Subject: Collaborative palletizing robot cell, 300 a year

Hello,

We supply packing lines to small food and parts factories. Their people still stack cartons by hand at the end of the line. We want a movable robot cell that takes cartons from a conveyor at its front and stacks them on two pallets, one on each side. People work nearby, without a fence.

Cartons weigh up to 25 kg and measure at least 400 x 300 x 200 mm. Pallets are up to 1,200 x 1,200 mm and 144 mm high. Stacks end 1.6 m above the floor. We need eight cartons a minute.

Without pallets, the cell may take 2.0 x 1.4 m of floor and weigh 700 kg. A hand pallet truck must move it: forks 540 mm over both, 160 mm wide each, 85 mm high when lowered. It stands loose on the floor, so we ask for a factor of 1.5 against tipping, in any stop and with a full load. Some customers will add our pallet stop rails later. These are 80 mm square tubes that slide into the base from either side.

The sites have 230 V single phase, with 3 kW to spare, and dry air at 6 bar. Dust and splashes call for IP54. Our area scanner and the line's stop circuit must be able to stop the cell. The tool interface is ISO 9409-1-50-4-M6, because some customers bring their own tools.

We plan to sell the cell at 45,000 euros, so it should leave your works for no more than 28,000.

You build robots, with your own sheet-metal and machining shops. Please plan without hard tooling, since the volume won't repay it, and remember that your tumbler takes nothing over 300 mm.

Kind regards,
Purchasing, end-of-line equipment

# The design

## What 25 kg at the far corner asks for

With 5 kg for the gripper, the arm carries 30 kg. A pallet lies against a base 640 mm wide, so the centre of the farthest 400 x 300 carton is 1.43 m from the arm's upright axis. The first layer's top is 344 mm above the floor, the last one's 1,600 mm. The load cases are full reach held level, a swing stopped in 0.3 s, and sideways tipping.

## Reaching both pallets from a narrow base

| Option | At the brief's limits | Verdict |
|---|---|---|
| Gantry over both pallets | 1,200 + 640 + 1,200 = 3,040 mm wide | over 1.4 m, even while it is moved |
| Arm on a lifting column | reaches every layer | an extra axis, with its cost |
| Arm on a fixed pedestal | reaches every layer, see below | chosen; only its outriggers pass 1.4 m, and they come off for a move |

The links are 820 and 735 mm, and the wrist adds 138 mm outward. The tool runs 198 mm beside the upright axis. The shoulder is 1,405 mm above the floor. With the tool down, the arm reaches 1.70 m at best and 1.54 m at the first layer. At the farthest carton it still lifts a carton's top to 1.93 m. A lifting column would buy nothing, and the cost aim rules it out.

Level stacking needs five axes. The sixth lets the gripper follow a conveyor or pallet that isn't level, and it repeats a joint that we build anyway.

## A T that stays between the pallets

The spine fits between the pallets. A crossbar, 1,260 mm long over its covers, at the front stops them and spreads the front feet to 1,170 mm. The rear feet are 510 mm apart, so on these four feet alone the side tipping line would pass 427 mm from the upright axis, and a stop on brakes alone would have a tipping factor of about 1.03. A factor of 1.5 asks for 427 x 1.5 / 1.03 = 622 mm.

Two outriggers therefore slide into the crossbar's ends, each held by two screws from the front, and put a foot 1,300 mm to each side. The line then passes 647 mm from the axis. They are 50 x 6 square tubes. A foot carries at most about half the weight, 3.2 kN, which bends its tube at 3,200 x 673 / 12,500 = 172 MPa, below the 235 of S235. They are yellow, since people could trip over them.

Two pockets, 240 mm wide at 445 mm centres, take the pallet truck from the side. Their roofs are 92 mm above the floor, which leaves 7 mm over the forks. A 90 x 4 box tube in the crossbar takes the stop rails. Below it, each outrigger has a tube of its own, 60 x 4 and 360 mm long, so the rails' bore stays free.

The pedestal is a 200 x 200 x 8 box. Under 1,400 N m its top turns by 1.4e6 x 913 / (210,000 x 3.62e7) = 0.17 mrad, or 0.29 mm at full reach. The control cabinet stands round it and adds only 35 mm of floor, for the isolator's knob.

## Six joints in three sizes

Each joint has a strain wave reducer, a frameless 54 V motor, a spring brake and two absolute encoder rings. A hollow shaft takes the wires. A servo motor with a planetary gear is cheaper, but it has backlash and its middle is full.

| Axis | Worst load | Motor x ratio | Lasting / peak |
|---|---|---|---|
| J1 | stop from 2.5 m/s: about 138 kg m² x 4.9 rad/s² = 680 N m | 8.2 x 160 | 900 / 1,400 N m |
| J2 | 30 x 9.81 x 1.69 = 497, with links about 890 N m | 8.2 x 160 | 900 / 1,400 |
| J3 | 30 x 9.81 x 0.873 = 257, with links about 410 N m | 4.8 x 120 | 430 / 800 |
| J4 | 30 x 9.81 x 0.138 = 41, with wrist about 50 N m; a stop outward adds 25 x 8.3 x 0.46 = 95 | 1.3 x 120 | 115 / 215 |
| J5 | swing's stop: 25 x 8.3 x 0.46 = 95 N m, plus 25 with the carton 100 mm off centre | 1.3 x 120 | 115 / 215 |
| J6 | swing's stop, carton 100 mm off centre: 25 x 8.3 x 0.1 = 21 N m | 1.3 x 120 | 115 / 215 |

Lasting torque allows for a gear efficiency of 0.69 to 0.75. Link masses are estimates.

Twelve M8 screws on a 112 mm circle carry the large joints' torque by friction: 12 x 22 kN x 0.12 x 0.056 m = 1,770 N m, above the 1,400 peak. Two dowels only set the angle. Crossed roller bearings take the tilting load; their moment rating must be confirmed with the supplier.

The upper arm is a 120 x 5 tube. At its ring of screw holes, where it is bored to a 4.5 wall, 1,400 N m gives 35 MPa before stress concentration. Flanges are bonded and screwed in, since welding would soften 6061-T6 and pull the ends out of line.

## Holding cartons of any size

Suction cups need a pattern for each carton, so the gripper has a foam face of 370 x 210 mm with 45 holes of 26 mm. At 20 kPa of vacuum they hold 45 x 531 mm² x 0.020 = 478 N, against a carton of 245 N at rest. A swing's stop adds 208 N sideways; at a friction of 0.5 that takes 28 kPa, or 56 kPa with the usual factor of 2 for porous cartons. While the vacuum switch reads less, the controller holds the tool to 1.25 m/s, which costs cycle time. A stop then adds 104 N and takes 2 x (245 + 104 / 0.5) / 0.0239 m² = 38 kPa; below that the arm lifts no carton. What the ejector reaches on real cartons is to be tested. A 1.2 mm restrictor behind each hole limits the leak where foam doesn't seal. The ejector sits inside the gripper, and a latching valve keeps the vacuum through a stop.

## What 300 a year allows

A housing of the large joint milled from solid starts as a block of 210 x 200 x 220 mm, 25 kg, for a 6 mm wall. Die casting needs the hard tooling that is ruled out. Sand casting needs only patterns and core boxes.

| Pieces | Material | Process and what it asks |
|---|---|---|
| Base, outriggers, pedestal | S235 | laser, bending, sawn tube, welding; the arm's seat is milled afterwards |
| Cabinet, covers | DC01, 2 mm | laser, bending; seams closed on foam |
| Electrical plate, resistor bracket | galvanised DX51D | laser, the bracket also bent; clinch nuts |
| Foot, housings, elbow, caps | A356 | sand cast; seats machined, chills at heavy bosses |
| Arm tubes | 6061-T6 | drawn tube, ends bored |
| Flanges, stem, motor cans | 6061-T6 | turned |
| Gripper body | 6061-T6 | milled from plate |
| Hubs, rotor shafts | 42CrMo4 | turned; shaft journals ground |
| Guide tubes | stainless 420 | hardened and ground |
| Gap rings; gaskets | acetal; NBR | laser cut |
| Wire guides | PA12 | sintered from powder |

Caps, foot, tube flanges and small cover plates are tumbled. Spine, crossbar and large panels exceed 300 mm, so their edges are broken by 0.3 mm with a brush at the bench.

Reducers, motors, bearings, brakes, encoders, controls and pneumatics are bought. The air unit comes with a lubricator, which stays empty because the ejector wants oil-free air.

## Power, stops and moving wires

A 3 kW supply feeds 54 V to the arm, and the controller shares 2,200 W of it among the axes. A stopping arm gives power back, so a chopper switches in a 0.33 ohm resistor at 57 V: 57² / 0.33 = 9.8 kW.

Stop button, scanner and line stop enter a safety relay on two channels. The arm ramps down; 0.3 s later, torque, brake feed and both contactors are cut.

Power and signal wires run from board to board through the hollow shafts, with slack to twist. Two 8 mm air tubes run outside in a corrugated hose, held by six straps. The hose limits J1 to about half a turn each way, enough for a conveyor ahead and a pallet on each side.

## Building it, and getting back in

The base is welded and coated, then the pedestal is bolted on and the cabinet lowered over it. J1 and J2 are built as one unit. Every other joint is closed and tested on the bench, and keyed connectors let it come off unopened. The two middle covers go on once J1 and J2 are bolted down, and give access to the arm's plug. The cabinet has a hinged door, and the suction plate comes off with its foam. The outriggers go in last, where the cell will work, and their feet are screwed down firmly before any stop rails go in above them.

## Verdicts

The model below still lacks the safety monitor. No cell may be released without it or without its outriggers, nor before the grip in a brake-only stop is worked out.

| Target | Result |
|---|---|
| 25 kg | not shown: the margins of J2 and J3 rest on estimated link masses. These must be weighed and both loads worked out again before release, then tested; a joint that falls short needs a stronger motor and reducer. J3 holds 410 of 430 N m, and J2 890 of 900 N m at full reach. A 0.3 s stop downward from 2.5 m/s there would take 890 + 680 = 1,570, over its 1,400 peak, so the controller holds the arm to 1.8 m/s downward there: 890 + 680 x 1.8 / 2.5 = 1,380 |
| Two pallets, stacks to 1.6 m | met for reach; paths beside the cabinet to be tested |
| Eight a minute | to be tested |
| 2.0 x 1.4 m | **missed with the outriggers**: 1,745 x 2,682 mm; 1,740 x 1,266 mm over knob and screw heads without them |
| 700 kg | about 635 kg estimated with the outriggers; to be weighed |
| Pallet truck | met: 7 mm above the forks, at least 7 mm beside them |
| Tipping factor 1.5 | not shown: the estimate on the outriggers is only 4% above the limit. The factor grows with the tipping line's distance: 1.03 x 647 / 427 = 1.56 on brakes alone at any speed, and 1.1 x 647 / 427 = 1.67 at full joint speed. Before release, the brake stop must be worked out with the measured mass and centre of gravity; if it comes out under 1.5, the outriggers must be longer. To be tested |
| Stop rails | met: the 82 mm bore takes them, and the outriggers leave it free |
| 230 V, 3 kW | to be tested; the arm's supply alone can deliver 3 kW, so the controller caps the arm at 2,200 W. With 162 W for the drives' logic, 240 W for the controls and an assumed efficiency of 0.9, the cell draws 2,602 / 0.9 = 2,891 W |
| 6 bar air | to be tested: filter, valve and hose take some of it, so the ejector is one for 4.5 bar, which leaves them 6 - 4.5 = 1.5 bar. The pressure at the gripper is to be measured; this ejector may use more air than one for 6 bar |
| IP54 | to be tested |
| Scanner and line stop | met: a socket into the safety relay |
| Work without a fence | to be tested; 25 kg at 2.5 m/s is no safe contact, so the scanner must stop the arm first |
| ISO 9409-1-50-4-M6 | met: four M6 threads on a 50 mm circle, a 31.5 mm pilot and a 6 mm pin |
| 28,000 euros | not costed; fixed pedestal, sand castings and shared joint sizes serve it |

The tool speed limit stays at 2.5 m/s, since the grip is worked out for it. No place for feet inside this base would reach 1.5 at full speed. The joints have no hard stops, so only the controller's limits keep the arm off its own cabinet. A safety-rated monitor of joint speeds and positions must stop the arm when it passes these limits or the 2.5 m/s, which adds cost. How it gets two independent readings from each joint has to be worked out. Brakes pull as hard at any speed, so without outriggers a stop on brakes alone would have a tipping factor of about 1.03 from 2.5 m/s too. Every cell therefore works on its outriggers, though they take floor beyond the 1.4 m. That miss stays open: the buyer must be asked whether 2,682 mm, with feet that people could trip over, is allowed where the cell works. The grip in such a stop has to be worked out. After a scanner stop, someone must press reset.

design.py (build123d, millimetres) builds the pieces and their assembly, and ends with product, the parts list, where each made piece names the folder of its shop programs. Its other words: bodies: what moves as one, the first standing still; joins: how the copies of a body hold; joints: a tree, each at 0 in the pose drawn; stops: copies that meet at the end of a range; couples: gears, screws, belts and cables; cables: drawn only; order: each copy with the way it comes from, and how far; show: about six seconds of the product at work; yearly: how many are made in a year; spec: the ratings, loads, sizes and flows of such a product; drives: what moves each axis; tools: tool points with their payload; unit: two parts of one bought reducer or screw; tolerances: datums, sizes and fits that matter, by piece. Part 1 of 6:

FILE: design.py
"""Collaborative palletizing cell: a six-axis arm with a foam vacuum gripper, on a control cabinet and a T-shaped base."""
import math
from functools import cache

from build123d import *


UP = (Align.CENTER, Align.CENTER, Align.MIN)
DOWN = (Align.CENTER, Align.CENTER, Align.MAX)
FLIP = Rot(180, 0, 0)
PITCH = {2.5: 0.45, 3: 0.5, 4: 0.7, 5: 0.8, 6: 1, 8: 1.25, 10: 1.5, 12: 1.75, 14: 2, 16: 2}  # ISO metric coarse
TAP_DRILL = {2.5: 2.05, 3: 2.5, 4: 3.3, 5: 4.2, 6: 5, 8: 6.8, 10: 8.5, 12: 10.2, 14: 12, 16: 14}
CLEAR = {2.5: 2.9, 3: 3.4, 4: 4.5, 5: 5.5, 6: 6.6, 8: 9, 10: 11, 12: 13.5, 14: 15.5, 16: 17.5}
HEAD = {2.5: 4.5, 3: 5.5, 4: 7, 5: 8.5, 6: 10, 8: 13, 10: 16, 12: 18, 14: 21, 16: 24}  # ISO 4762
SINK = {2.5: 5, 3: 6, 4: 8, 5: 10, 6: 11, 8: 14}  # counterbores for those heads
PILOT_PLAY, BOND_PLAY, PIN_PLAY, LEAD_IN = 0.03, 0.05, 0.1, 0.5  # pilots that centre the gear; bonded seats; all other pilots
DOWEL_GRIP, CLINCH_HOLE = 0.02, 5.4  # under an m6 dowel; for a self-clinching nut M4
RING_PLAY = 0.02  # rings that slide onto a ground tube
EDGE_BREAK = 0.3  # on the outer pieces that are too large to tumble: brushed on the sheets, milled on the gripper

# ---- Base
BASE_BOTTOM, DECK, BASE_T = 10, 190, 6
SPINE_REAR, SPINE_FRONT, SPINE_W = -855, 595, 640
BAR_FRONT, BAR_LENGTH = 850, 1260
FORK_X, FORK_W, FORK_H = (-212, 233), 240, 82
FLOOR_T, WEB_T, WEB_Y = 20, 10, 175
PAD_SIZE, PAD_T = (350, 2 * WEB_Y), 20
SOCKET, SOCKET_WALL, SOCKET_R = 90, 4, 8  # takes the pallet stop rails
OUTRIGGER_SOCKET, OUTRIGGER, OUTRIGGER_WALL, OUTRIGGER_R = 60, 50, 6, 9
OUTRIGGER_IN, OUTRIGGER_FOOT, OUTRIGGER_PLATE, OUTRIGGER_SCREW_IN = 350, 1300, 70, (40, 300)  # the feet stand this far to each side, against tipping
COVER_T, END_FRAME_T = 3, 10
END_SCREWS = [(SPINE_FRONT + 16, DECK - 16), (SPINE_FRONT + 16, BASE_BOTTOM + 16)]
SENSOR_PLATE, SENSOR_Z, SENSOR_DROP, SENSOR_WINDOW = (186, 132), 99, 14, (110, 104)
SENSOR_X, SENSOR_Y, SENSOR_CORNERS, SENSOR_SQUARE, SENSOR_D = 471, 475, (160, 108), 80, 30
HATCH_X, HATCH, HATCH_SCREWS, HATCH_OPENING = 468, (155, 110), (136, 92), (116, 76)
KEY_HOLE_X, KEY_HOLE_Y = -797, 217
REAR_FEET, FRONT_FEET = [(KEY_HOLE_X, -255), (KEY_HOLE_X, 255)], [(640, -585), (640, 585)]  # as far out as their keys reach, against tipping
DECK_CABLE_X, DECK_HOLE, WEB_CABLE_AT = -420, 40, (471, 120)
DECK_LEADS = ((-4, 4), (4, 4), (-12, 4), (12, 4))  # y and diameter of each sensor's lead in the deck's grommet

# ---- Pedestal
SOLE_T, COLUMN, COLUMN_WALL, TOP_T, GUSSET = 20, 200, 8, 25, (64, 250, 10)
TOP_REAR, TOP_FRONT, TOP_W, TOP_HOLE = -140, 165, 334, 80
TOP_SEAT, TOP_SEAT_R, TOP_SEAT_DEEP = 212, 22, 0.5  # the arm's seat, milled flat after welding
PEDESTAL_BOLTS = [(a * x, b * y) for x, y in ((136, 60), (60, 136)) for a in (-1, 1) for b in (-1, 1)]
HARNESS_Z, HARNESS_HOLE, SHEET_SCREW_IN = 800, 50, 8
ARM_SOCKET_DROP, ARM_SOCKET_SCREWS, ARM_SOCKET_LUG, ARM_SOCKET_ENDS, ARM_PLUG_OUT = 150, [(-26, -8), (26, -8)], 4, (-35, 70), 16  # the arm's tail plugs in under that hole

# ---- Cabinet
CAB_REAR, CAB_FRONT, CAB_W, CAB_TOP, SHEET = -850, 320, 350, 1150, 2
SLOPE, CAB_CHAMFER, NOSE_R, SEAM_X, SEAM_GAP = 275, 20, 20, 115, 0.5
SEAM_STEP, SEAM_LAP, SEAM_FOAM = 3, 18, (12, 4.5)  # a joggled strip behind each upright seam presses foam on the middle cover
SEAM_PLUG, SEAM_SQUEEZE, SKIRT_SEAL = (40, 6, 15), 1, (4, 3)  # foam closes the ends of those seams and of the door's lip, and the skins stand on foam
CAB_BOTTOM, CAB_INSIDE, SOLE_SCREW_Z = DECK + 2.2, CAB_W / 2 - SHEET, DECK + 11
REAR_SCREW_X, MIDDLE_SCREW_X, FRONT_SCREW_X = (-793, -461, -130), (-99, 99), (130, 275)
ROOF_SCREWS, MIDDLE_TOP_SCREWS = [(-129, -130), (-129, 130)], [(-99, -140), (99, -140)]
LID_SCREWS = [(150, -70), (150, 70)]
VENT, VENT_CUT, VENT_AT, LOW_VENT_Z, LOUVRES, LOUVRE_PITCH = 150, 125, (-345, 1035), 325, 16, 8.5
BRACKET_SCREWS = [(-605, 1060), (-540, 1082), (-475, 1082), (-605, 932), (-540, 932), (-475, 932)]
BRACKET_X, BRACKET_Z, BRACKET_RISE, BRACKET_CORNER, INNER_T = (-636, -412), (920, 950, 1044, 1094), 20, 38, 2.5
RESISTOR_AT, RESISTOR_SIZE, RESISTOR_HOLES = (-524, 997), (192, 80, 40), [(-104, 0), (104, 0)]
DOOR_HINGE_X, DOOR_LOCK_X, DOOR_BOTTOM, DOOR_TOP, DOOR_MARGIN, DOOR_GAP = -232, -805, 228, 1120, 64, 2.5
PIVOT_IN, HINGE_Z, LOCK_X, LOCK_Z, STIFFENER_X = 7, (330, 675, 1020), -765, (317, 812), -520
REBATE_OUT, REBATE_IN, BUFFER_T = 14, 12, 3  # the locks squeeze the buffer to the spacer's thickness
HINGE_PIN, KNUCKLE, LOCK_FLATS = 5, 20, 20.1  # the hinges' pins knock out; the locks' holes have the standard flats
PANEL_HOLE, KEY_NOTCH = 22.5, (3.2, 24.1)  # IEC 60947-5-1; what is turned by hand has the key notch
SCREEN, SCREEN_CUT, SCREEN_HOLES, SCREEN_UP = (254, 180), (224, 152), (240, 166), 240
BUTTON_UP, SERVICE_X, SERVICE_FLANGE, BUTTON_X, STOP_X = 65, -105, (28, 34), (-55, -5, 45), 105
PALLET_BUTTONS, ISOLATOR_Z, LAMPS = [(-93, 800), (93, 800)], 692, [(-510, -115), (-510, 115)]
LINE_SOCKETS = [(40, 232), (80, 232)]  # area scanner and the line's stop circuit; conveyor signals
GLANDS, GLAND_HOLE, GLAND_THREAD = [(-120, 232), (-80, 232), (-40, 232)], 20.5, 8  # network, mains and air; their domes look inward
GLAND_BORE, NETWORK_D, CORD_D, AIR_TUBE = 12, 6, 10, 8
AIR_Z, AIR_OUT, AIR_Y, AIR_SCREW_Y = 617, 42, (-25, 35), (-45, 45)
GAUGE_D, GAUGE_H, BOWL_WINDOW = 30, 5, (56, 9)
BOWL_L, AIR_THREAD, BOWL_THREAD, KNOB_THREAD, DOME_THREAD, DRAIN_THREAD, PORT_THREAD = 85, 8, 33, 30, 14, 10, 12
BOX_X, BOX_W, BOX_TOP, BOX_HOOD_H, BOX_T = (105, 260), 180, 1226, 58, 2.5
HOSE_D, HOSE_EXIT, BOX_FEED, HOOD_SCREW_Y, VALVE_Z = 25, (162, -55), (230, 40), (-60, 60), 1192
HOSE_THREAD, FEED_HOLE, FEED_LEADS = 32, 30, ((6, AIR_TUBE), (-6, 5))  # y and diameter of the air tube and the valves' lead in the lid's grommet
PLATE_AT, PLATE_SIZE, PLATE_STAND = (-520, 545), (540, 610), 20
PLATE_POSTS = [(a * 255, b * 290) for a in (-1, 1) for b in (-1, 1)]
RAIL_UP, RAIL_LENGTH, RAIL_SCREW_X = 215, 490, (-230, 0, 230)
RAIL_UNITS = {"Breaker": (222, 36, 85, 70), "Control supply": (168, 63, 125, 110), "Safety relay": (98, 68, 100, 110), "Contactor": (35, 45, 80, 90), "Precharge resistor": (-49, 12, 80, 60),
              "Input output module": (-110, 100, 90, 60), "Terminal block": (-200, 58, 56, 48)}  # place, width, height, depth
PLATE_UNITS = {"Arm supply": (95, -10, 278, 178, 64), "Controller": (-165, -10, 150, 200, 70), "Mains filter": (170, -200, 100, 60, 45), "Earth bar": (-20, -230, 200, 16, 12), "Fuse block": (30, -165, 70, 44, 40),
               "Brake chopper": (-150, -165, 110, 70, 50)}
CORD_CLAMP_AT, CORD_CLAMP_LUG, CORD_CLAMP_W, GROMMET_SQUEEZE = (200, 116), 13, 14, 1
CONTACTOR_PITCH, LUG, STUD_FOOT = 50, 8, 3

# ---- Arm
FOOT_PLATE, FOOT_PLATE_T, FOOT_H, FOOT_D, FOOT_WALL, FOOT_SQUARE, FOOT_SEAT, FOOT_SPOT = 200, 32, 128, 190, 10, 158, 30, 25
FOOT_DOWELS, FOOT_PIN = [(-88, -50), (88, 50)], 10
UPPER_ARM, FOREARM = 820, 735
UPPER_TUBE, FOREARM_TUBE, TUBE_WALL = 120, 90, 5
FLANGE_T, SHOULDER_FLANGE, ELBOW_FLANGE = 12, 172, 155
SLEEVE_L, SLEEVE_WALL, SLEEVE_PLAY = 60, 8, 0.2  # each flange reaches into its tube, where it is bonded with epoxy and screwed
TUBE_SKIM, TUBE_SEAT_L = 0.5, SLEEVE_L + 2  # the tubes' ends are bored true
SLEEVE_SCREWS, SLEEVE_M, SLEEVE_SCREW = 6, 5, 12  # countersunk, in a ring round the tube
PLUG_FLOOR, PLUG_RIM, PLUG_LENGTH, PLUG_SCREW_Z = 8, 4, 52, (20, 40)  # two rings of screws and no bond, so that the wrist comes off
PORT_PIN, PORT_PIN_IN = 6, 6  # a dowel clocks each flange on its casting
UPPER_STRAPS, FOREARM_STRAPS, STRAP_W, STRAP_T = (227, 361, 607), (228, 382, 554), 30, 2
POSE = (-11, 36, 68, 32, 0, 6)  # J1 swing, upper arm's rise, elbow's bend, J4, J5, J6


class Joint:
    """One size of joint. z runs from the face that its output is screwed to up to its cap."""

    def __init__(self, name, **sizes):
        self.name = name
        vars(self).update(sizes)
        self.bearing_top = self.lift + self.bearing_w
        self.hub_top = self.bearing_w + self.hub_t
        self.hub_rim = self.hub_top if self.hub_sunk else self.bearing_w + self.hub_web
        self.cup_z = self.hub_top + 2
        self.cup_top = self.cup_z + self.cup_l
        self.plate_z = self.cup_top - self.gear_step
        self.seat, self.seat_d = self.plate_z - self.gear_w, self.gear_d - 3
        self.can_z = self.plate_z + self.plate_t
        self.shaft_z = self.cup_top - 3.5
        self.front_z = self.can_z + 1
        self.stack_z = self.front_z + BALL_BEARING_W + self.nose
        self.stack_top = self.stack_z + self.stack
        self.rear_z = self.stack_top + self.coil + 1.5
        self.can_top = self.rear_z + BALL_BEARING_W + 4
        self.brake_top = self.can_top + self.brake_h
        self.tail = self.brake_top + MOTOR_RING_UP + RING_H
        self.tail_seal_z = self.tail - TAIL_SEAL_IN - self.tail_seal
        self.tail_bearing_z = self.tail_seal_z - TAIL_BEARING_W
        self.tip_z, self.tip_d = self.brake_top + OUTPUT_RING_UP, self.tube_d - 2 * TIP_STEP
        self.tube_top = self.tip_z + RING_H + LEAD_IN
        self.board_z = self.brake_top + STANDOFF
        self.outer_in, self.gear_in = self.outer_screw - self.bearing_w + self.outer_m + 0.5, self.gear_screw - self.gear_w - self.plate_t - self.can_t
        self.inner_in = self.inner_screw - self.bearing_w - self.hub_web
        self.lead_r, self.hub_pilot = (self.stator_d + self.air_gap_d) / 4 - 0.5, self.bearing_bore + PIN_PLAY


BALL_BEARING_W, RING_H, MOTOR_RING_UP, OUTPUT_RING_UP, READER_H, STANDOFF, BOARD_T, GASKET_T, PILOT_L = 7, 7, 1.5, 10, 16, 20, 1.6, 1, 4
RING_HUB, RING_M, RING_SCREW_AT = 4, 2.5, (135, 225)  # each encoder ring stands on a shoulder, and has two set screws in a hub of this height and wall
TIP_STEP, TIP_CHAMFER, TAIL_SEAL_IN = 0.5, 0.3, 2.5
GASKET_SHEET = 1.2  # squeezed to GASKET_T
STANDOFF_AT, BRAKE_SCREW_AT, READER_AT = 90, 120, 165  # degrees from the branch
TAIL_BEARING_W, SHIM_T, TUBE_SHOULDER, GRIP_L, GRIP_HEAD, SIGNAL_CABLE, TIE, TIE_HOLE = 4, 1, 2, 10, 2, 3.5, (2.5, 1), 3
OUTPUT_DOWELS = (0, 150)  # the hub's screws carry the torque by friction; two dowels between them let the hub go on one way only
OUTPUT_TURN, OUTPUT_SCREWS = 15, (30, 60, 90, 120, 210, 240, 270, 300)  # a wrist flange's screws lie between the hub's, on the two sides of the branch
MARK_D, MARK_DEEP, MARK_IN = 2, 1, 4  # a dimple on each side of a joint's gap: they meet where the axis is mastered
HEAT_RIB, HEAT_RIB_Y, SWITCH_H, HEAT_GAP, HEAT_PAD_T = (80, 12), -34.5, 2.3, 3, 4  # a soft pad leads the big bridges' heat into a rib of the cap
REST_D, REST_Y = 6, -35  # an insulating pillar under the switches takes the pad's push
GUIDE_PLAY, GUIDE_DROP, GUIDE_RIM, GUIDE_BARB, GUIDE_SLIT = 0.3, 1.5, 1.2, 0.4, 3  # the bush that lines a drive board's hole
LINK_BASE, LINK_NOSE, LINK_LUG, LINK_M, LINK_SCREW = 1.5, 5, 3.5, 3, 6  # the connectors between the joints; a joint's `link` gives width, height and the lengths of socket and plug
WRIST_LINK_X, ELBOW_LINK_AT = 27, (-58, 5)
# The mouths of the drive boards' sockets: x, y and how far from the board. The inner ones lie on top and face the guide tube; the others hang underneath.
BIG_SOCKETS = dict(inner_power=(-36, 0, 5.5), inner_bus=(-42, 20, 3), outer_power=(62, 0, 16), outer_bus=(55, 22, 7), wrist_power=(58, -20, 10.5), motor=(0, -57, 15), brake=(22.5, 39, 6), encoder=(-29, 33, 4.5))
SMALL_SOCKETS = dict(inner_power=(-19, 0, 2.6), inner_bus=(-19, 15, 3), outer_power=(35, 0, 10.5), outer_bus=(29, 14, 7), motor=(0, -33, 10), brake=(13, 22.5, 6), encoder=(-17, 26, 4.5))
BIG_DRIVE = dict(journal=50, ball_od=65, seal_d=62, shaft_bore=33, wave_pcd=41, wave_m=4, wave_web=8, nose=4, brake_d=98, brake_h=24, brake_pcd=88, brake_m=4, link=(28, 14, 30, 20),
                 brake_screw=30, brake_seat=46, brake_flats=43, ring_seat=42, ring_d=60, tube_d=30, tube_wall=2.5, tail_od=37, tail_seal=4, board_d=140, board_hole=28, guide_bore=22, phase_at=270, brake_lead_at=60,
                 sockets=BIG_SOCKETS, pole_pitch=11, motor_pegs=(10.87, -3.18, 3), wire=5.5, tie_at=(-21, 7.5), cord=1.5, gear_step=3, plate_t=9, lift=3, wall=6, slant=15,
                 cap_m=4, cap_grip=8, cap_screw=16, cap_t=8, grooves=9, groove_deep=4, outer_m=6, port_m=6)
LARGE = Joint("Large", d=200, skirt_d=190, skirt_top=28, branch_z=130, branch_d=166, face=110, end_wall=24, seam=196, top=250, cap_pcd=182, boss_d=16, cap_round=8, groove_pitch=8,
              bearing_d=180, bearing_bore=90, bearing_w=24, race=144, outer_pcd=167, outer_screw=30, inner_pcd=112, inner_m=8, inner_n=12, inner_screw=45, hub_d=130, hub_t=14, hub_web=4.5, hub_room=78,
              hub_sunk=True, dowel=10, dowel_l=45, dowel_in=12, mark_at=180, brake_nm=12, nm_per_amp=0.19,
              gear=50, ratio=160, gear_d=170, gear_pilot=134, gear_w=19, gear_pcd=150, gear_m=8, gear_screw=50, cup_l=55, boss=80, boss_t=11, cup_bore=40, cup_pcd=60, cup_m=14, cup_screw=30,
              stator_d=115, stack=50, coil=6.5, air_gap_d=87, rotor_bore=72, slots=24, motor_nm=8.2, can_d=126, can_t=8, lead_hole=11, port_pcd=150, port_n=16, port_bore=100, cable_hole=60,
              rated=900, peak=1400, speed=100, **BIG_DRIVE)
MEDIUM = Joint("Medium", d=180, skirt_d=168, skirt_top=7, branch_z=94, branch_d=152, face=94, end_wall=17, seam=160, top=216, cap_pcd=160, boss_d=16, cap_round=8, groove_pitch=7.5,
               bearing_d=150, bearing_bore=66, bearing_w=20, race=116, outer_pcd=137, outer_screw=25, inner_pcd=90, inner_m=8, inner_n=12, inner_screw=40, hub_d=105, hub_t=12, hub_web=5, hub_room=0,
               hub_sunk=False, dowel=8, dowel_l=40, dowel_in=12, mark_at=90, brake_nm=6, nm_per_amp=0.19,
               gear=40, ratio=120, gear_d=135, gear_pilot=108, gear_w=17, gear_pcd=120, gear_m=6, gear_screw=45, cup_l=46, boss=64, boss_t=9, cup_bore=36, cup_pcd=50, cup_m=10, cup_screw=20,
               stator_d=100, stack=30, coil=6.5, air_gap_d=76, rotor_bore=62, slots=24, motor_nm=4.8, can_d=108, can_t=7, lead_hole=8, port_pcd=138, port_n=12, port_bore=70, cable_hole=44,
               rated=430, peak=800, speed=130, **BIG_DRIVE)
SMALL = Joint("Small", d=100, wall=4, skirt_d=89, skirt_top=17, branch_z=82, branch_d=89, face=56, end_wall=13, seam=158, slant=10, top=188, cap_pcd=91.6, boss_d=8, cap_round=4,
              cap_m=2.5, cap_grip=6, cap_screw=12, cap_t=6, grooves=4, groove_pitch=7.5, groove_deep=3,
              bearing_d=82, bearing_bore=38, bearing_w=14, lift=2, race=61, outer_pcd=74, outer_m=3, outer_screw=16, inner_pcd=49, inner_m=4, inner_n=12, inner_screw=25, hub_d=60, hub_t=10, hub_web=4, hub_room=0,
              hub_sunk=False, dowel=4, dowel_l=26, dowel_in=8, output_d=76, output_play=PILOT_PLAY, output_t=12, collar_d=82, collar_t=2, output_m=5, output_screw=16, output_screw_in=7,
              gear=25, ratio=120, gear_d=85, gear_pilot=66, gear_w=10, gear_step=2, gear_pcd=75, gear_m=4, gear_screw=30, cup_l=32, boss=40, boss_t=5, cup_bore=20, cup_pcd=30, cup_m=6, cup_screw=12, cord=1,
              plate_t=7, stator_d=60, stack=25, coil=4.5, air_gap_d=44, rotor_bore=33, slots=18, motor_nm=1.3, can_d=67, can_t=5, nose=6, lead_hole=5.5, phase_at=45, brake_lead_at=225,
              journal=30, ball_od=42, seal_d=38, shaft_bore=17, wave_pcd=23.5, wave_m=3, wave_web=6, brake_d=60, brake_h=20, brake_pcd=52, brake_m=3, brake_screw=25, brake_seat=28, brake_flats=26, brake_nm=2,
              mark_at=180, nm_per_amp=0.135, link=(16, 6.5, 13, 8),
              ring_seat=25, ring_d=38, tube_d=15, tube_wall=1.5, tail_od=21, tail_seal=3, board_d=80, board_hole=16, guide_bore=12, sockets=SMALL_SOCKETS, pole_pitch=5, motor_pegs=(6, 2.44, 1.02), wire=3.4, tie_at=(-11.5, 5),
              port_pcd=53, port_m=5, port_n=8, port_bore=36, cable_hole=24, rated=115, peak=215, speed=180)
ELBOW_SHORTER, ELBOW_FLOOR, DRAFT, GROOVE_W, RECESS_DEEP = 8, 24, 1, 4, 1.5
GEAR_ROOM = 1.5  # the housings are bored so much wider than reducer and motor, down to their seat

# ---- Tool
TOOL_D, TOOL_T, TOOL_PCD, TOOL_PILOT, TOOL_PIN = 63, 20, 50, 31.5, 6  # ISO 9409-1-50-4-M6
TOOL_COLLAR, TOOL_COLLAR_T = 80, 8
TOOL_TURN = 15  # puts the hub's screws between the tool's
STEM_D, STEM_FILLET, STEM_TOP_T, STEM_FOOT_D, STEM_FOOT_T, STEM_PCD, STEM_LENGTH = 34, 2.5, 11, 88, 8, 70, 200
GRIPPER, GRIPPER_H, GRIPPER_WALL, GRIPPER_ROOF, SUCTION_T, FOAM_T = (370, 210), 40, 14, 8, 4, 18
RIB_X, RIB_T, RIB_NOTCH, INSERT_T, FOAM_SQUEEZED = 60, 8, (24, 10), 20, 11
SUCTION_GRID, SUCTION_PITCH, RESTRICTOR, FOAM_HOLE, FOAM_KEY_HOLE = (9, 5), 40, 1.2, 26, 8
SUCTION_SCREWS = [(x, b * (GRIPPER[1] - GRIPPER_WALL) / 2) for x in (-140, -60, 60, 140) for b in (-1, 1)] + [(a * (GRIPPER[0] - GRIPPER_WALL) / 2, y) for a in (-1, 1) for y in (-60, 60)]
AIR_PORTS, G18 = [(120, 22), (112, -14)], (9.73, 0.907)  # ejector and blow-off; G1/8
GRIPPER_R, POCKET_R, EXHAUST_D = 3, 9, 14
EXHAUST_AT, EJECTOR_SCREWS = (92, 60), [(78, 60), (106, 60)]
EJECTOR, EJECTOR_H, EJECTOR_BORE, FEED_SCREWS = ((70, 142), (6, 78)), 22, 6, [(106, 22), (134, 22)]  # two screws beside the feed port keep its gasket tight


# ======== Features that many pieces share
def sin(degrees):
    return math.sin(math.radians(degrees))


def cos(degrees):
    return math.cos(math.radians(degrees))


def tan(degrees):
    return math.tan(math.radians(degrees))


def bolt_circle(pcd, count, z=0.0, start=None):
    """Places on a circle, half a step off the x axis unless a start is given."""
    start = 180 / count if start is None else start
    return [Rot(0, 0, start + 360 * k / count) * Pos(pcd / 2, 0, z) for k in range(count)]


def corners(width, height, z=0.0):
    return [Pos(a * width / 2, b * height / 2, z) for a in (-1, 1) for b in (-1, 1)]


def spots(points, z=0.0):
    return [Pos(x, y, z) for x, y in points]


def radial(d, z, angles):
    """Places on a cylinder about z, each facing outward."""
    return [Rot(0, 0, angle) * Pos(d / 2, 0, z) * Rot(0, 90, 0) for angle in angles]


def revolved(*points, mode=Mode.ADD):
    """Revolves an outline of (radius, z) about z."""
    with BuildSketch(Plane.XZ) as outline:
        Polygon(*points, align=None)
    return revolve(outline.sketch, axis=Axis.Z, mode=mode)


def block(x, y, z, mode=Mode.ADD):
    """A box between two values on each axis."""
    with Locations((sum(x) / 2, sum(y) / 2, sum(z) / 2)):
        return Box(abs(x[1] - x[0]), abs(y[1] - y[0]), abs(z[1] - z[0]), mode=mode)


def drill(places, d, depth):
    """Holes that go down from each place."""
    with Locations(*places):
        Cylinder(d / 2, depth, align=DOWN, mode=Mode.SUBTRACT)


def thread_depth(m, engaged):
    return math.ceil(2 * (engaged + 1.5 * PITCH[m])) / 2


def tap(places, m, engaged, above=0.0):
    """Blind tapped holes for screws that go in by `engaged`: the thread, the tap drill's overrun and its point."""
    thread, core = thread_depth(m, engaged), TAP_DRILL[m] / 2
    floor = thread + math.ceil(3 * PITCH[m] + 0.2) / 2
    with BuildPart() as hole:
        revolved((0, above), (m / 2, above), (m / 2, -thread), (core, -thread), (core, -floor), (0, -floor - core / tan(70)))
    with Locations(*places):
        add(hole.part, mode=Mode.SUBTRACT)


def ream(places, d, depth):
    """Blind reamed holes, with the drill's overrun and its point."""
    core = d / 2 - 0.1
    with BuildPart() as hole:
        revolved((0, 0), (d / 2, 0), (d / 2, -depth), (core, -depth), (core, -depth - 1), (0, -depth - 1 - core / tan(70)))
    with Locations(*places):
        add(hole.part, mode=Mode.SUBTRACT)


def counterbore(places, m, sunk, depth):
    drill(places, SINK[m], sunk)
    drill(places, CLEAR[m], depth)


def sunk_head(m):
    return 2.24 * m + 0.2  # ISO 10642


def countersink(places, m, depth):
    head, shank = sunk_head(m) / 2, CLEAR[m] / 2
    with BuildPart() as hole:
        revolved((0, 1), (head + 1, 1), (shank, shank - head), (shank, -depth), (0, -depth))
    with Locations(*places):
        add(hole.part, rotation=(0, 0, 45), mode=Mode.SUBTRACT)


def lead_in(part, *rims, size=LEAD_IN):
    """Chamfers the circular edges (diameter, z) about the z axis."""
    circles = [e for e in part.edges().filter_by(GeomType.CIRCLE) if math.hypot(e.arc_center.X, e.arc_center.Y) < 0.01]
    chamfer([e for e in circles if any(abs(2 * e.radius - d) < 0.01 and abs(e.arc_center.Z - z) < 0.01 for d, z in rims)], size)


def folded(points, t, radius, plane=Plane.XY):
    """The section of a sheet that is bent along a line of corners; the metal lies to the left of the line."""
    line = [Vector(p) for p in points]
    ways = [(b - a).normalized() for a, b in zip(line, line[1:])]
    lefts = [Vector(-w.Y, w.X) for w in (ways[0], *ways, ways[-1])]
    other = [p + (a + b) * (t / (1 + a.dot(b))) for p, a, b in zip(line, lefts, lefts[1:])]
    with BuildSketch() as section:
        Polygon(*line, *reversed(other), align=None)
        for k in range(1, len(line) - 1):
            outside, inside = (line[k], other[k]) if ways[k - 1].cross(ways[k]).Z > 0 else (other[k], line[k])
            fillet(section.vertices().sort_by_distance(inside)[0], radius)
            fillet(section.vertices().sort_by_distance(outside)[0], radius + t)
    return plane * section.sketch


def flange(start, end, normal, angle, leg, t=SHEET, radius=SHEET, flare=(0, 0)):
    """Bends a flange along an edge of a sheet's outer face, away from that face's normal; the sheet lies to the left of the edge."""
    start, normal, run = Vector(start), Vector(normal), Vector(end) - Vector(start)
    along = run.normalized()
    hinge = Axis(start - normal * (radius + t), along)
    root = Plane(start, x_dir=along, z_dir=normal)
    with BuildSketch(Plane(start, x_dir=along, z_dir=along.cross(normal))) as edge:
        Rectangle(run.length, t, align=(Align.MIN, Align.MAX))
    revolve(edge.sketch, axis=hinge, revolution_arc=angle)
    with BuildSketch(root) as blade:
        Polygon((0, 0), (-flare[0], -leg), (run.length + flare[1], -leg), (run.length, 0), align=None)
    extrude(blade.sketch.rotate(hinge, angle), amount=t, dir=-normal.rotate(Axis((0, 0, 0), along), angle))


def break_edges(sheet, t, size):
    """Chamfers the cut edges along both faces of a sheet, but for those in its bend reliefs. A size of 0 leaves them square, as the laser cuts them."""
    def square(edge):
        one, other = [face.normal_at(edge @ 0.5) for face in sheet.faces() if edge in face.edges()]
        return abs(one.dot(other)) < 0.01

    if size:
        chamfer([edge for edge in sheet.edges() if edge.length > 2 * t + size and square(edge)], size)


@cache
def make_ring(outer, inner, height):
    with BuildPart() as ring:
        Cylinder(outer / 2, height, align=UP)
        Hole(inner / 2)
    return ring.part


@cache
def make_screw(kind, m, length):
    """ISO 4762 cap, ISO 7380 button and ISO 10642 countersunk screws."""
    r, tip = m / 2, [(m / 2, 0.12 * m - length), (0.38 * m, -length), (0, -length)]
    crown = {"ISO4762": m, "ISO7380": 0.55 * m, "ISO10642": 0}[kind]
    rim = {"ISO4762": HEAD[m] / 2, "ISO7380": 5.25 if m == 6 else 0.95 * m, "ISO10642": 1.12 * m}[kind]
    with BuildPart() as screw:
        if kind == "ISO4762":
            revolved((0, crown), (rim - 0.1 * m, crown), (rim, 0.9 * m), (rim, 0), (r, 0), *tip)
        elif kind == "ISO7380":
            revolved((0, crown), (0.42 * m, crown), (0.8 * rim, 0.3 * m), (rim, 0.08 * m), (rim, 0), (r, 0), *tip)
        else:
            revolved((0, 0), (rim, 0), (r, r - rim), *tip)
        with BuildSketch(Plane.XY.offset(crown)):
            RegularPolygon((0.4 if kind == "ISO4762" else 0.3) * m, 6, major_radius=False)
        extrude(amount=-(0.55 if kind == "ISO4762" else 0.35) * m, mode=Mode.SUBTRACT)
    return screw.part


@cache
def make_set_screw(m, length):
    """ISO 4026."""
    with BuildPart() as screw:
        revolved((0, 0), (m / 2, 0), (m / 2, 0.12 * m - length), (0.38 * m, -length), (0, -length))
        with BuildSketch():
            RegularPolygon(m / 4, 6, major_radius=False)
        extrude(amount=-0.7 * m, mode=Mode.SUBTRACT)
    return screw.part


@cache
def make_dowel(d, length):
    with BuildPart() as pin:
        Cylinder(d / 2, length, align=UP)
        chamfer(pin.edges().filter_by(GeomType.CIRCLE), 0.1 * d)
    return pin.part


# ======== Joints: made pieces
def branch(j, lower=0):
    """The face of a housing's branch: z out of it, x toward the cap."""
    return Location(Plane((j.face, 0, j.branch_z - lower), x_dir=(0, 0, 1), z_dir=(1, 0, 0)))


def seam(j, lower=0, above=0):
    """The slanted plane between housing and cap, high on the branch's side."""
    return Plane((0, 0, j.seam - lower), x_dir=(cos(j.slant), 0, sin(j.slant)), z_dir=(-sin(j.slant), 0, cos(j.slant))).offset(above)


def gasket_place(j, lower=0):
    return Location(seam(j, lower, (GASKET_T - GASKET_SHEET) / 2))


def cap_holes(j, lower=0, above=0):
    """Where the four cap screws pass through the seam."""
    return [at * Pos(0, 0, j.seam - lower + at.position.X * tan(j.slant) + above) for at in bolt_circle(j.cap_pcd, 4)]


def boss_height(j):
    """How far a cap screw's boss reaches down from the seam."""
    return 1.2 * j.cap_screw


def boss_circle(j, z):
    return bolt_circle(j.d - j.boss_d + j.wall / 2, 4, z)


@cache
def housing_skin(j, lower=0, stock=0):
    """Barrel and branch, solid. With stock: as the foundry pours them."""
    bottom, skirt_top = (0, 1) if lower else (j.lift, j.skirt_top)
    r, skirt = j.d / 2, j.skirt_d / 2
    with BuildPart() as skin:
        revolved((0, bottom - stock), (skirt, bottom - stock), (skirt, skirt_top), (r, skirt_top + r - skirt), (r, j.top), (0, j.top))
        with Locations(branch(j, lower) * Pos(0, 0, stock)):
            Cylinder(j.branch_d / 2, j.face + stock, align=DOWN)
        fillet([e for e in skin.edges() if e.geom_type not in (GeomType.CIRCLE, GeomType.LINE)], 3)
        split(bisect_by=seam(j, lower, stock), keep=Keep.BOTTOM)
    return skin.part


@cache
def housing_room(j, lower=0):
    """The cored room: the barrel's inside and the pocket behind the branch's face, less the bosses of the cap screws."""
    floor, end = ELBOW_FLOOR if lower else j.seat - 2, j.face - j.end_wall
    with BuildPart() as room:
        with Locations((0, 0, floor)):
            Cylinder(j.d / 2 - j.wall, j.top, align=UP)
        with Locations(branch(j, lower)):
            Cylinder(j.branch_d / 2 - j.wall - (6 if lower else 1), j.face, align=DOWN)
        block((end, j.d), (-j.d, j.d), (0, 2 * j.top), Mode.SUBTRACT)
        block((-j.d, j.d), (-j.d, j.d), (-j.d, floor), Mode.SUBTRACT)
        fillet([e for e in room.edges() if e.bounding_box().max.Z < floor + 0.01 or (e.bounding_box().min.X > end - 0.01 and e.center().Z < floor + j.top - 1)], 2.5)
        for at, hole in zip(boss_circle(j, 0), cap_holes(j, lower)):
            with Locations(at * Pos(0, 0, hole.position.Z - boss_height(j))):
                Cylinder(j.boss_d / 2 - 1 + j.wall / 4, j.top, align=UP, mode=Mode.SUBTRACT)
        if not lower:
            with BuildSketch(Plane.XZ.rotated((0, 0, 180))) as step:  # the circular spline's seat
                Rectangle(j.seat_d / 2 + 2, j.seat, align=Align.MIN)
                with Locations((j.seat_d / 2 + 2, j.seat)):
                    Circle(2, mode=Mode.SUBTRACT)
            revolve(step.sketch, axis=Axis.Z, mode=Mode.SUBTRACT)
    return room.part


def dowel_places(j, z=0.0):
    return [Rot(0, 0, angle) * Pos(j.inner_pcd / 2, 0, z) for angle in OUTPUT_DOWELS]


def port_pin(j, z=0.0):
    return Pos(j.port_pcd / 2, 0, z)


def output_screws(j, d):
    """The ring of screws that holds an output flange in a branch, on the diameter d."""
    return radial(d, -j.output_screw_in, OUTPUT_SCREWS)


def output_place(j):
    return branch(j) * Rot(0, 0, OUTPUT_TURN)


def link_screws(j, frame=Location(), z=0.0):
    return [frame * Pos(LINK_LUG / 2, side * (j.link[0] / 2 + LINK_LUG), z) for side in (-1, 1)]


WRIST_LINK = Rot(0, 0, -OUTPUT_TURN) * Pos(WRIST_LINK_X, 0, -SMALL.output_t) * FLIP  # on the back of an output flange, its mouth toward the next joint's cap
ELBOW_LINK = Pos(*ELBOW_LINK_AT, ELBOW_FLOOR) * Rot(0, 0, 90)  # on the floor of the elbow casting


def housing_marks(j, takes_tube):
    """One on the skirt, and one on a branch that takes the next joint."""
    skirt = radial(j.skirt_d, min(j.lift + MARK_IN, (j.lift + j.skirt_top) / 2), [j.mark_at])
    return skirt + ([] if takes_tube else [branch(j) * at for at in radial(j.branch_d, -MARK_IN, [90])])


FOOT_MARK, ELBOW_MARK = radial(FOOT_D, FOOT_H - MARK_IN, [0]), radial(MEDIUM.d, 3 * MARK_IN, [MEDIUM.mark_at])  # the elbow's marks meet when the arm is straight
TOOL_MARK = radial(TOOL_COLLAR, -MARK_IN, [0])


def output_port(j, face, depth):
    """The face that a joint's output is screwed to: a pilot for its hub, the cable hole, the threads and the dowels' holes."""
    drill([face], j.hub_pilot, PILOT_L + 1)
    drill([face], j.cable_hole, depth)
    with Locations(face):
        Cone(j.hub_pilot / 2 - LEAD_IN, j.hub_pilot / 2 + LEAD_IN, 2 * LEAD_IN, align=DOWN, mode=Mode.SUBTRACT)
    tap([face * at for at in bolt_circle(j.inner_pcd, j.inner_n)], j.inner_m, j.inner_in)
    ream([face * at for at in dowel_places(j)], j.dowel - DOWEL_GRIP, j.dowel_in)


def tube_port(j, face):
    """The face that an arm tube's flange is screwed to."""
    drill([face], j.port_bore, j.end_wall + 1)
    tap([face * at for at in bolt_circle(j.port_pcd, j.port_n)], j.port_m, 8 if j is SMALL else 10.5)
    ream([face * port_pin(j)], PORT_PIN - DOWEL_GRIP, PORT_PIN_IN)


def joint_port(j, face):
    """The seat that a wrist joint's output flange slides into, and the holes of its screws."""
    drill([face], j.collar_d + 1, j.collar_t)
    drill([face], j.output_d, j.end_wall + 1)
    with Locations(face * Pos(0, 0, -j.collar_t)):
        Cone(j.output_d / 2 - LEAD_IN, j.output_d / 2 + LEAD_IN, 2 * LEAD_IN, align=DOWN, mode=Mode.SUBTRACT)
    countersink([face * at for at in output_screws(j, j.branch_d)], j.output_m, (j.branch_d - j.output_d) / 2 + 1)


@cache
def make_housing(j, takes_tube):
    with BuildPart() as housing:
        add(housing_skin(j))
        add(housing_room(j), mode=Mode.SUBTRACT)
        drill([Pos(0, 0, j.bearing_top)], j.bearing_d, j.bearing_top)
        drill([Pos(0, 0, j.seat)], j.gear_pilot, j.seat)
        if j is not MEDIUM:
            drill([Pos(0, 0, j.seat) * FLIP], j.gear_d + GEAR_ROOM, j.top)
        lead_in(housing, (j.bearing_d, j.lift))
        tap([at * FLIP for at in bolt_circle(j.outer_pcd, 12, j.bearing_top)], j.outer_m, j.outer_in)
        tap(bolt_circle(j.gear_pcd, 12, j.seat), j.gear_m, j.gear_in)
        if takes_tube:
            tube_port(j, branch(j))
        elif j is SMALL:
            joint_port(j, output_place(j))
        else:
            output_port(j, output_place(j), j.end_wall + 1)
        tap(cap_holes(j), j.cap_m, j.cap_screw - j.cap_grip - GASKET_T, above=2)
        drill(housing_marks(j, takes_tube), MARK_D, MARK_DEEP)
    return housing.part


@cache
def make_output_flange(j):
    """Closes a wrist joint on the bench and carries its socket; it slides into the branch of the next housing and is screwed from outside"""
    spigot = j.output_d - j.output_play
    with BuildPart() as disc:
        revolved((0, 0), (j.collar_d / 2, 0), (j.collar_d / 2, -j.collar_t), (spigot / 2, -j.collar_t), (spigot / 2, -j.output_t), (0, -j.output_t))
        output_port(j, Location(), j.output_t)
        lead_in(disc, (spigot, -j.output_t), (j.cable_hole, -j.output_t))
        tap(output_screws(j, spigot), j.output_m, output_screw_hold(j))
        tap(link_screws(j, WRIST_LINK), LINK_M, LINK_SCREW - LINK_BASE)
    return disc.part


def output_screw_hold(j):
    return j.output_screw - (j.branch_d - j.output_d) / 2 + 0.1


@cache
def make_elbow_casting():
    j = MEDIUM
    with BuildPart() as elbow:
        add(housing_skin(j, ELBOW_SHORTER))
        add(housing_room(j, ELBOW_SHORTER), mode=Mode.SUBTRACT)
        output_port(j, Location(FLIP), ELBOW_FLOOR)
        tube_port(j, branch(j, ELBOW_SHORTER))
        tap(cap_holes(j, ELBOW_SHORTER), j.cap_m, j.cap_screw - j.cap_grip - GASKET_T, above=2)
        tap(link_screws(j, ELBOW_LINK), LINK_M, LINK_SCREW - LINK_BASE)
        drill(ELBOW_MARK, MARK_D, MARK_DEEP)
    return elbow.part


@cache
def cap_blank(j):
    low = j.seam - j.d * tan(j.slant) / 2 - 4
    radius = lambda z: j.d / 2 - (z - j.seam) * tan(DRAFT)
    with BuildPart() as skin:
        revolved((0, low), (radius(low), low), (radius(j.top), j.top), (0, j.top))
        fillet(skin.edges().filter_by(GeomType.CIRCLE).sort_by(Axis.Z)[-1], j.cap_round)
    return skin.part


def cap_skin(j, stock=0):
    return cap_blank(j).split(seam(j, above=GASKET_T - stock), Keep.TOP)


def switch_top(j):
    return j.board_z + BOARD_T + SWITCH_H


def heat_patch(z):
    """Over the six switches of a big drive board."""
    with BuildSketch(Plane.XY.offset(z)) as patch:
        with Locations((0, HEAT_RIB_Y)):
            RectangleRounded(*HEAT_RIB, 4)
    return patch.sketch


@cache
def cap_room(j, stock=0):
    """With stock: as cast, before the heat rib is milled to its height over the rim."""
    r, roof = j.d / 2 - j.wall, j.top - j.cap_t
    with BuildPart() as room:
        revolved((0, 0), (r + j.seam * tan(DRAFT), 0), (r - (roof - j.seam) * tan(DRAFT), roof), (0, roof))
        with Locations(*bolt_circle(j.cap_pcd, 4)):
            Cylinder(j.boss_d / 2 + 0.5, j.top, align=UP, mode=Mode.SUBTRACT)
        fillet([e for e in room.edges() if e.bounding_box().size.Z > j.seam and e.geom_type != GeomType.LINE], 3)  # along the bosses
        if j is not SMALL:
            extrude(heat_patch(switch_top(j) + HEAT_GAP - stock), amount=j.top, mode=Mode.SUBTRACT)
        fillet(room.faces().sort_by(Axis.Z)[-1].edges(), 2.5)
    return room.part


def groove_places(j):
    return [(k + 0.5) * j.groove_pitch for k in range(j.grooves)]


def cap_recess(j):
    """The half-moon field for the maker's badge."""
    with BuildSketch(Plane.XY.offset(j.top)) as field:
        Circle(0.39 * j.d)
        with Locations((-0.035 * j.d, 0)):
            Rectangle(j.d, j.d, align=(Align.MIN, Align.CENTER), mode=Mode.SUBTRACT)
        fillet([v for v in field.vertices() if abs(v.Y) > 1], 0.06 * j.d)
    return field.sketch


@cache
def make_cap(j):
    with BuildPart() as cap:
        add(cap_skin(j))
        add(cap_room(j), mode=Mode.SUBTRACT)
        with Locations(*[(x, 0, j.top) for x in groove_places(j)]):
            Box(GROOVE_W, j.d, j.groove_deep, align=DOWN, mode=Mode.SUBTRACT)
        extrude(cap_recess(j), amount=-RECESS_DEEP, mode=Mode.SUBTRACT)
        seats = cap_holes(j, above=GASKET_T + j.cap_grip)
        drill([at * FLIP for at in seats], SINK[j.cap_m], j.top)
        drill(seats, CLEAR[j.cap_m], 2 * j.cap_grip)
    return cap.part


@cache
def make_cap_gasket(j):
    holes = [(at.position.X / cos(j.slant), at.position.Y) for at in bolt_circle(j.cap_pcd, 4)]
    r = j.d / 2 - 0.3
    with BuildPart() as gasket:
        with BuildSketch():
            Ellipse(r / cos(j.slant), r)
            with BuildSketch(mode=Mode.SUBTRACT) as opening:
                Ellipse((r - j.wall) / cos(j.slant), r - j.wall)
                with Locations(*holes):
                    Circle(j.boss_d / 2, mode=Mode.SUBTRACT)
                fillet([v for v in opening.vertices() if abs(v.Y) > 1], 2)
            with Locations(*holes):
                Circle(CLEAR[j.cap_m] / 2 + 0.4, mode=Mode.SUBTRACT)
        extrude(amount=GASKET_SHEET)
    return gasket.part


@cache
def make_gap_ring(j):
    return make_ring(j.skirt_d - 1, j.race - 0.4, j.lift - 0.5)


def hub_floor(j):
    """Where the cable way starts in the hub."""
    return j.bearing_w - 4 if j.hub_room else -PILOT_L


def tube_bore(j):
    return j.tube_d - 2 * j.tube_wall

@cache
def make_hub(j):
    spigot, pilot, bore, shoulder = j.bearing_bore - PILOT_PLAY, j.cup_bore - PILOT_PLAY, j.tube_d + BOND_PLAY, hub_floor(j) + TUBE_SHOULDER
    with BuildPart() as hub:
        revolved((tube_bore(j) / 2, -PILOT_L), (spigot / 2, -PILOT_L), (spigot / 2, j.bearing_w), (j.hub_d / 2, j.bearing_w), (j.hub_d / 2, j.hub_rim), (j.boss / 2, j.hub_rim),
                 (j.boss / 2, j.cup_z), (pilot / 2, j.cup_z), (pilot / 2, j.cup_z + PILOT_L), (bore / 2, j.cup_z + PILOT_L), (bore / 2, shoulder), (tube_bore(j) / 2, shoulder))
        if j.hub_room:
            drill([Pos(0, 0, hub_floor(j))], j.hub_room, j.bearing_w)
        lead_in(hub, (spigot, -PILOT_L), (pilot, j.cup_z + PILOT_L), (bore, j.cup_z + PILOT_L), (j.hub_d, j.hub_rim), (tube_bore(j), hub_floor(j)))
        if j.hub_sunk:
            drill(bolt_circle(j.inner_pcd, j.inner_n, j.cup_z), SINK[j.inner_m], j.cup_z - j.bearing_w - j.hub_web)
        drill(bolt_circle(j.inner_pcd, j.inner_n, j.hub_rim), CLEAR[j.inner_m], j.hub_rim - j.bearing_w)
        drill(dowel_places(j, j.hub_rim), j.dowel + PILOT_PLAY, j.hub_rim - j.bearing_w)
        if j.hub_room:
            drill(bolt_circle(j.cup_pcd, 8, j.cup_z, 0), j.cup_m, j.cup_z)
        else:
            tap(bolt_circle(j.cup_pcd, 8, j.cup_z, 0), j.cup_m, j.cup_screw - j.boss_t)
    return hub.part


@cache
def make_guide_tube(j):
    """Ground h6 for the tail bearing and the lip seal; the output's encoder ring stands on the step under its tip. Its mouths are broken for the wires."""
    length, step = [z - hub_floor(j) - TUBE_SHOULDER for z in (j.tube_top, j.tip_z)]
    with BuildPart() as tube:
        revolved((tube_bore(j) / 2, 0), (j.tube_d / 2, 0), (j.tube_d / 2, step), (j.tip_d / 2, step), (j.tip_d / 2, length), (tube_bore(j) / 2, length))
        lead_in(tube, (j.tube_d, 0), (tube_bore(j), 0))
        lead_in(tube, (j.tip_d, length), (tube_bore(j), length), size=TIP_CHAMFER)
        lead_in(tube, (j.tube_d, step), size=TIP_STEP - TIP_CHAMFER)  # the seal's lip passes here
    return tube.part


@cache
def make_front_plate(j):
    spigot, pilot, nose = j.stator_d + BOND_PLAY - PILOT_PLAY, j.gear_pilot / 2, j.ball_od / 2 + 3
    groove, squeezed = pilot + 1.35 * j.cord, j.plate_z + 0.78 * j.cord
    with BuildPart() as plate:
        revolved((j.seal_d / 2, j.cup_top + 1), (pilot, j.cup_top + 1), (pilot, squeezed), (groove, squeezed), (groove, j.plate_z), (j.gear_d / 2, j.plate_z), (j.gear_d / 2, j.can_z),
                 (spigot / 2, j.can_z), (spigot / 2, j.can_z + 2), (nose, j.can_z + 2), (nose, j.front_z + BALL_BEARING_W), (j.ball_od / 2, j.front_z + BALL_BEARING_W),
                 (j.ball_od / 2, j.front_z), (j.seal_d / 2, j.front_z))
        lead_in(plate, (j.seal_d, j.cup_top + 1), (spigot, j.can_z + 2), (j.ball_od, j.front_z + BALL_BEARING_W))
        drill(bolt_circle(j.gear_pcd, 12, j.can_z), CLEAR[j.gear_m], j.plate_t)
    return plate.part


@cache
def make_motor_can(j):
    bore, coils, shim_seat = j.stator_d + BOND_PLAY, j.stator_d / 2 - 1.5, j.rear_z + BALL_BEARING_W + SHIM_T
    with BuildPart() as can:
        revolved((bore / 2, j.can_z), (j.gear_d / 2, j.can_z), (j.gear_d / 2, j.can_z + j.can_t), (j.can_d / 2, j.can_z + j.can_t), (j.can_d / 2, j.can_top),
                 (j.ball_od / 2 - 3, j.can_top), (j.ball_od / 2 - 3, shim_seat), (j.ball_od / 2, shim_seat), (j.ball_od / 2, j.rear_z), (coils, j.rear_z), (coils, j.stack_top), (bore / 2, j.stack_top))
        lead_in(can, (bore, j.can_z), (j.ball_od, j.rear_z), (j.can_d, j.can_top))
        drill(bolt_circle(j.gear_pcd, 12, j.can_z + j.can_t), CLEAR[j.gear_m], j.can_t)
        drill(bolt_circle(j.brake_pcd, 3, j.can_top, BRAKE_SCREW_AT), j.brake_m, j.can_top - j.rear_z)
        drill(bolt_circle(2 * j.lead_r, 1, j.can_top, j.phase_at), j.lead_hole, j.can_top - j.rear_z)
    return can.part


@cache
def make_rotor_shaft(j):
    journal, seat, shoulder = j.journal / 2 + 0.005, (j.rotor_bore - BOND_PLAY) / 2, min(j.journal / 2 + 2.5, (j.rotor_bore - BOND_PLAY) / 2)  # journals k5
    front, magnets, tail = j.front_z + BALL_BEARING_W, j.stack_top + 2, j.brake_top + MOTOR_RING_UP
    brake, ring, tail_seat = j.brake_seat - 0.1, j.ring_seat - RING_PLAY, j.tail_od - 0.01  # M7
    with BuildPart() as shaft:
        revolved((0, j.shaft_z), (journal, j.shaft_z), (journal, front), (shoulder, front), (shoulder, j.stack_z - 2), (0, j.stack_z - 2))
        revolved((0, j.stack_z - 2), (seat, j.stack_z - 2), (seat, magnets), (seat + 2, magnets), (seat + 2, magnets + 2), (shoulder, magnets + 2), (shoulder, j.rear_z), (journal, j.rear_z),
                 (journal, j.rear_z + BALL_BEARING_W), (brake / 2, j.rear_z + BALL_BEARING_W), (brake / 2, tail), (ring / 2, tail), (ring / 2, tail + RING_H), (0, tail + RING_H))
        drill([Pos(0, 0, tail + RING_H)], j.shaft_bore - 1, tail + RING_H)
        drill([Pos(0, 0, j.tail)], tail_seat, j.tail - j.tail_bearing_z)  # for the tail bearing and its seal
        drill([Pos(0, 0, j.tail_bearing_z)], j.tail_od - 2, 1)  # clears that bearing's inner ring
        lead_in(shaft, (2 * journal, j.shaft_z), (2 * journal, j.rear_z + BALL_BEARING_W), (ring, j.tail), (tail_seat, j.tail))
        for side in (-1, 1):  # flats for the brake's disc
            block((-j.journal, j.journal), (side * (j.brake_flats - 0.1) / 2, side * j.journal), (j.can_top, tail), Mode.SUBTRACT)
        tap([at * FLIP for at in bolt_circle(j.wave_pcd, 4, j.shaft_z)], j.wave_m, 2 * j.wave_m)
    return shaft.part


@cache
def make_drive_board(j):
    with BuildPart() as board:
        add(make_ring(j.board_d, j.board_hole, BOARD_T))
        drill(bolt_circle(j.brake_pcd, 3, BOARD_T, STANDOFF_AT), 3.2, BOARD_T)
        x, y, d = j.motor_pegs
        drill([Pos(*j.sockets["motor"][:2], BOARD_T) * at for at in spots([(-x, y), (x, y)])], d, BOARD_T)  # the motor socket's pegs
        drill(spots(tie_holes(j), BOARD_T), TIE_HOLE, BOARD_T)
    return board.part


def tie_holes(j):
    x, y = j.tie_at
    return [(x, -y), (x, y)]


def saddle_height(j):
    """Lifts the wires to the level of their socket."""
    return j.sockets["inner_power"][2] - j.wire / 2


@cache
def make_wire_guide(j):
    """A slit bush that snaps into the hole of a drive board, whose top lies on z = 0. The tie draws the wires down on its tongue"""
    bore, neck, rim, top = j.guide_bore / 2, (j.board_hole - GUIDE_PLAY) / 2, j.board_hole / 2 + GUIDE_RIM, saddle_height(j)
    (x, y), under, barb = j.tie_at, -BOARD_T - PIN_PLAY, j.board_hole / 2 + GUIDE_BARB
    with BuildPart() as guide:
        revolved((bore, under - GUIDE_DROP), (neck - GUIDE_PLAY, under - GUIDE_DROP), (barb, under - LEAD_IN), (barb, under), (neck, under), (neck, 0), (rim, 0), (rim, top), (bore, top))
        fillet(guide.edges().filter_by(GeomType.CIRCLE).group_by(Axis.Z)[-1].sort_by(SortBy.RADIUS)[0], 2.5)
        block((x - TIE[0], -math.sqrt(rim ** 2 - (y - 1) ** 2)), (TIE_HOLE / 2 - y, y - TIE_HOLE / 2), (0, top))
        block((0, rim), (-GUIDE_SLIT / 2, GUIDE_SLIT / 2), (under - GUIDE_DROP, top), Mode.SUBTRACT)
    return guide.part


# ======== Joints: bought pieces
@cache
def make_outer_ring(j):
    with BuildPart() as ring:
        with Locations((0, 0, j.lift)):
            add(make_ring(j.bearing_d - 0.02, j.race + 0.6, j.bearing_w))
        lead_in(ring, (j.bearing_d - 0.02, j.lift), (j.bearing_d - 0.02, j.bearing_top))
        counterbore([at * FLIP for at in bolt_circle(j.outer_pcd, 12, j.lift)], j.outer_m, j.outer_m + 0.5, j.bearing_w)
    return ring.part


@cache
def make_inner_ring(j):
    """With the crossed rollers, drawn as the ridge that they sweep"""
    r, middle, roller = j.race / 2 - 0.3, (j.lift + j.bearing_w) / 2, j.bearing_w / 5
    with BuildPart() as ring:
        revolved((j.bearing_bore / 2, 0), (r, 0), (r, middle - roller), (r + 0.57, middle - roller), (r + 0.57, middle + roller), (r, middle + roller), (r, j.bearing_w), (j.bearing_bore / 2, j.bearing_w))
        lead_in(ring, (j.bearing_bore, j.bearing_w))
        drill(bolt_circle(j.inner_pcd, j.inner_n, j.bearing_w), CLEAR[j.inner_m], j.bearing_w)
        drill(dowel_places(j, j.bearing_w), j.dowel + PIN_PLAY, j.bearing_w)
    return ring.part


@cache
def make_circular_spline(j):
    teeth, pilot = 1.27 * j.gear + 0.1, (j.gear_pilot - 0.02) / 2
    with BuildPart() as ring:
        revolved((teeth, j.seat - j.gear_step), (pilot, j.seat - j.gear_step), (pilot, j.seat), (j.gear_d / 2, j.seat), (j.gear_d / 2, j.plate_z), (pilot, j.plate_z), (pilot, j.cup_top), (teeth, j.cup_top))
        lead_in(ring, (2 * pilot, j.seat - j.gear_step), (2 * pilot, j.cup_top))
        drill(bolt_circle(j.gear_pcd, 12, j.plate_z), CLEAR[j.gear_m], j.gear_w)
    return ring.part


@cache
def make_flexspline(j):
    r, t, z = 1.27 * j.gear - 0.2, 0.03 * j.gear, j.cup_z
    with BuildPart() as cup:
        revolved((j.cup_bore / 2, z), (j.boss / 2, z), (j.boss / 2, z + t / 2), (r - 4 * t, z + t / 2), (r - t / 2, z + 4 * t), (r - t / 2, j.seat - t), (r, j.seat), (r, j.cup_top),
                 (r - 1.5 * t, j.cup_top), (r - 1.5 * t, z + 4.5 * t), (r - 4.5 * t, z + 1.5 * t), (j.boss / 2, z + 1.5 * t), (j.boss / 2, z + j.boss_t), (j.cup_bore / 2, z + j.boss_t))
        drill(bolt_circle(j.cup_pcd, 8, z + j.boss_t, 0), CLEAR[j.cup_m], j.boss_t)
    return cup.part
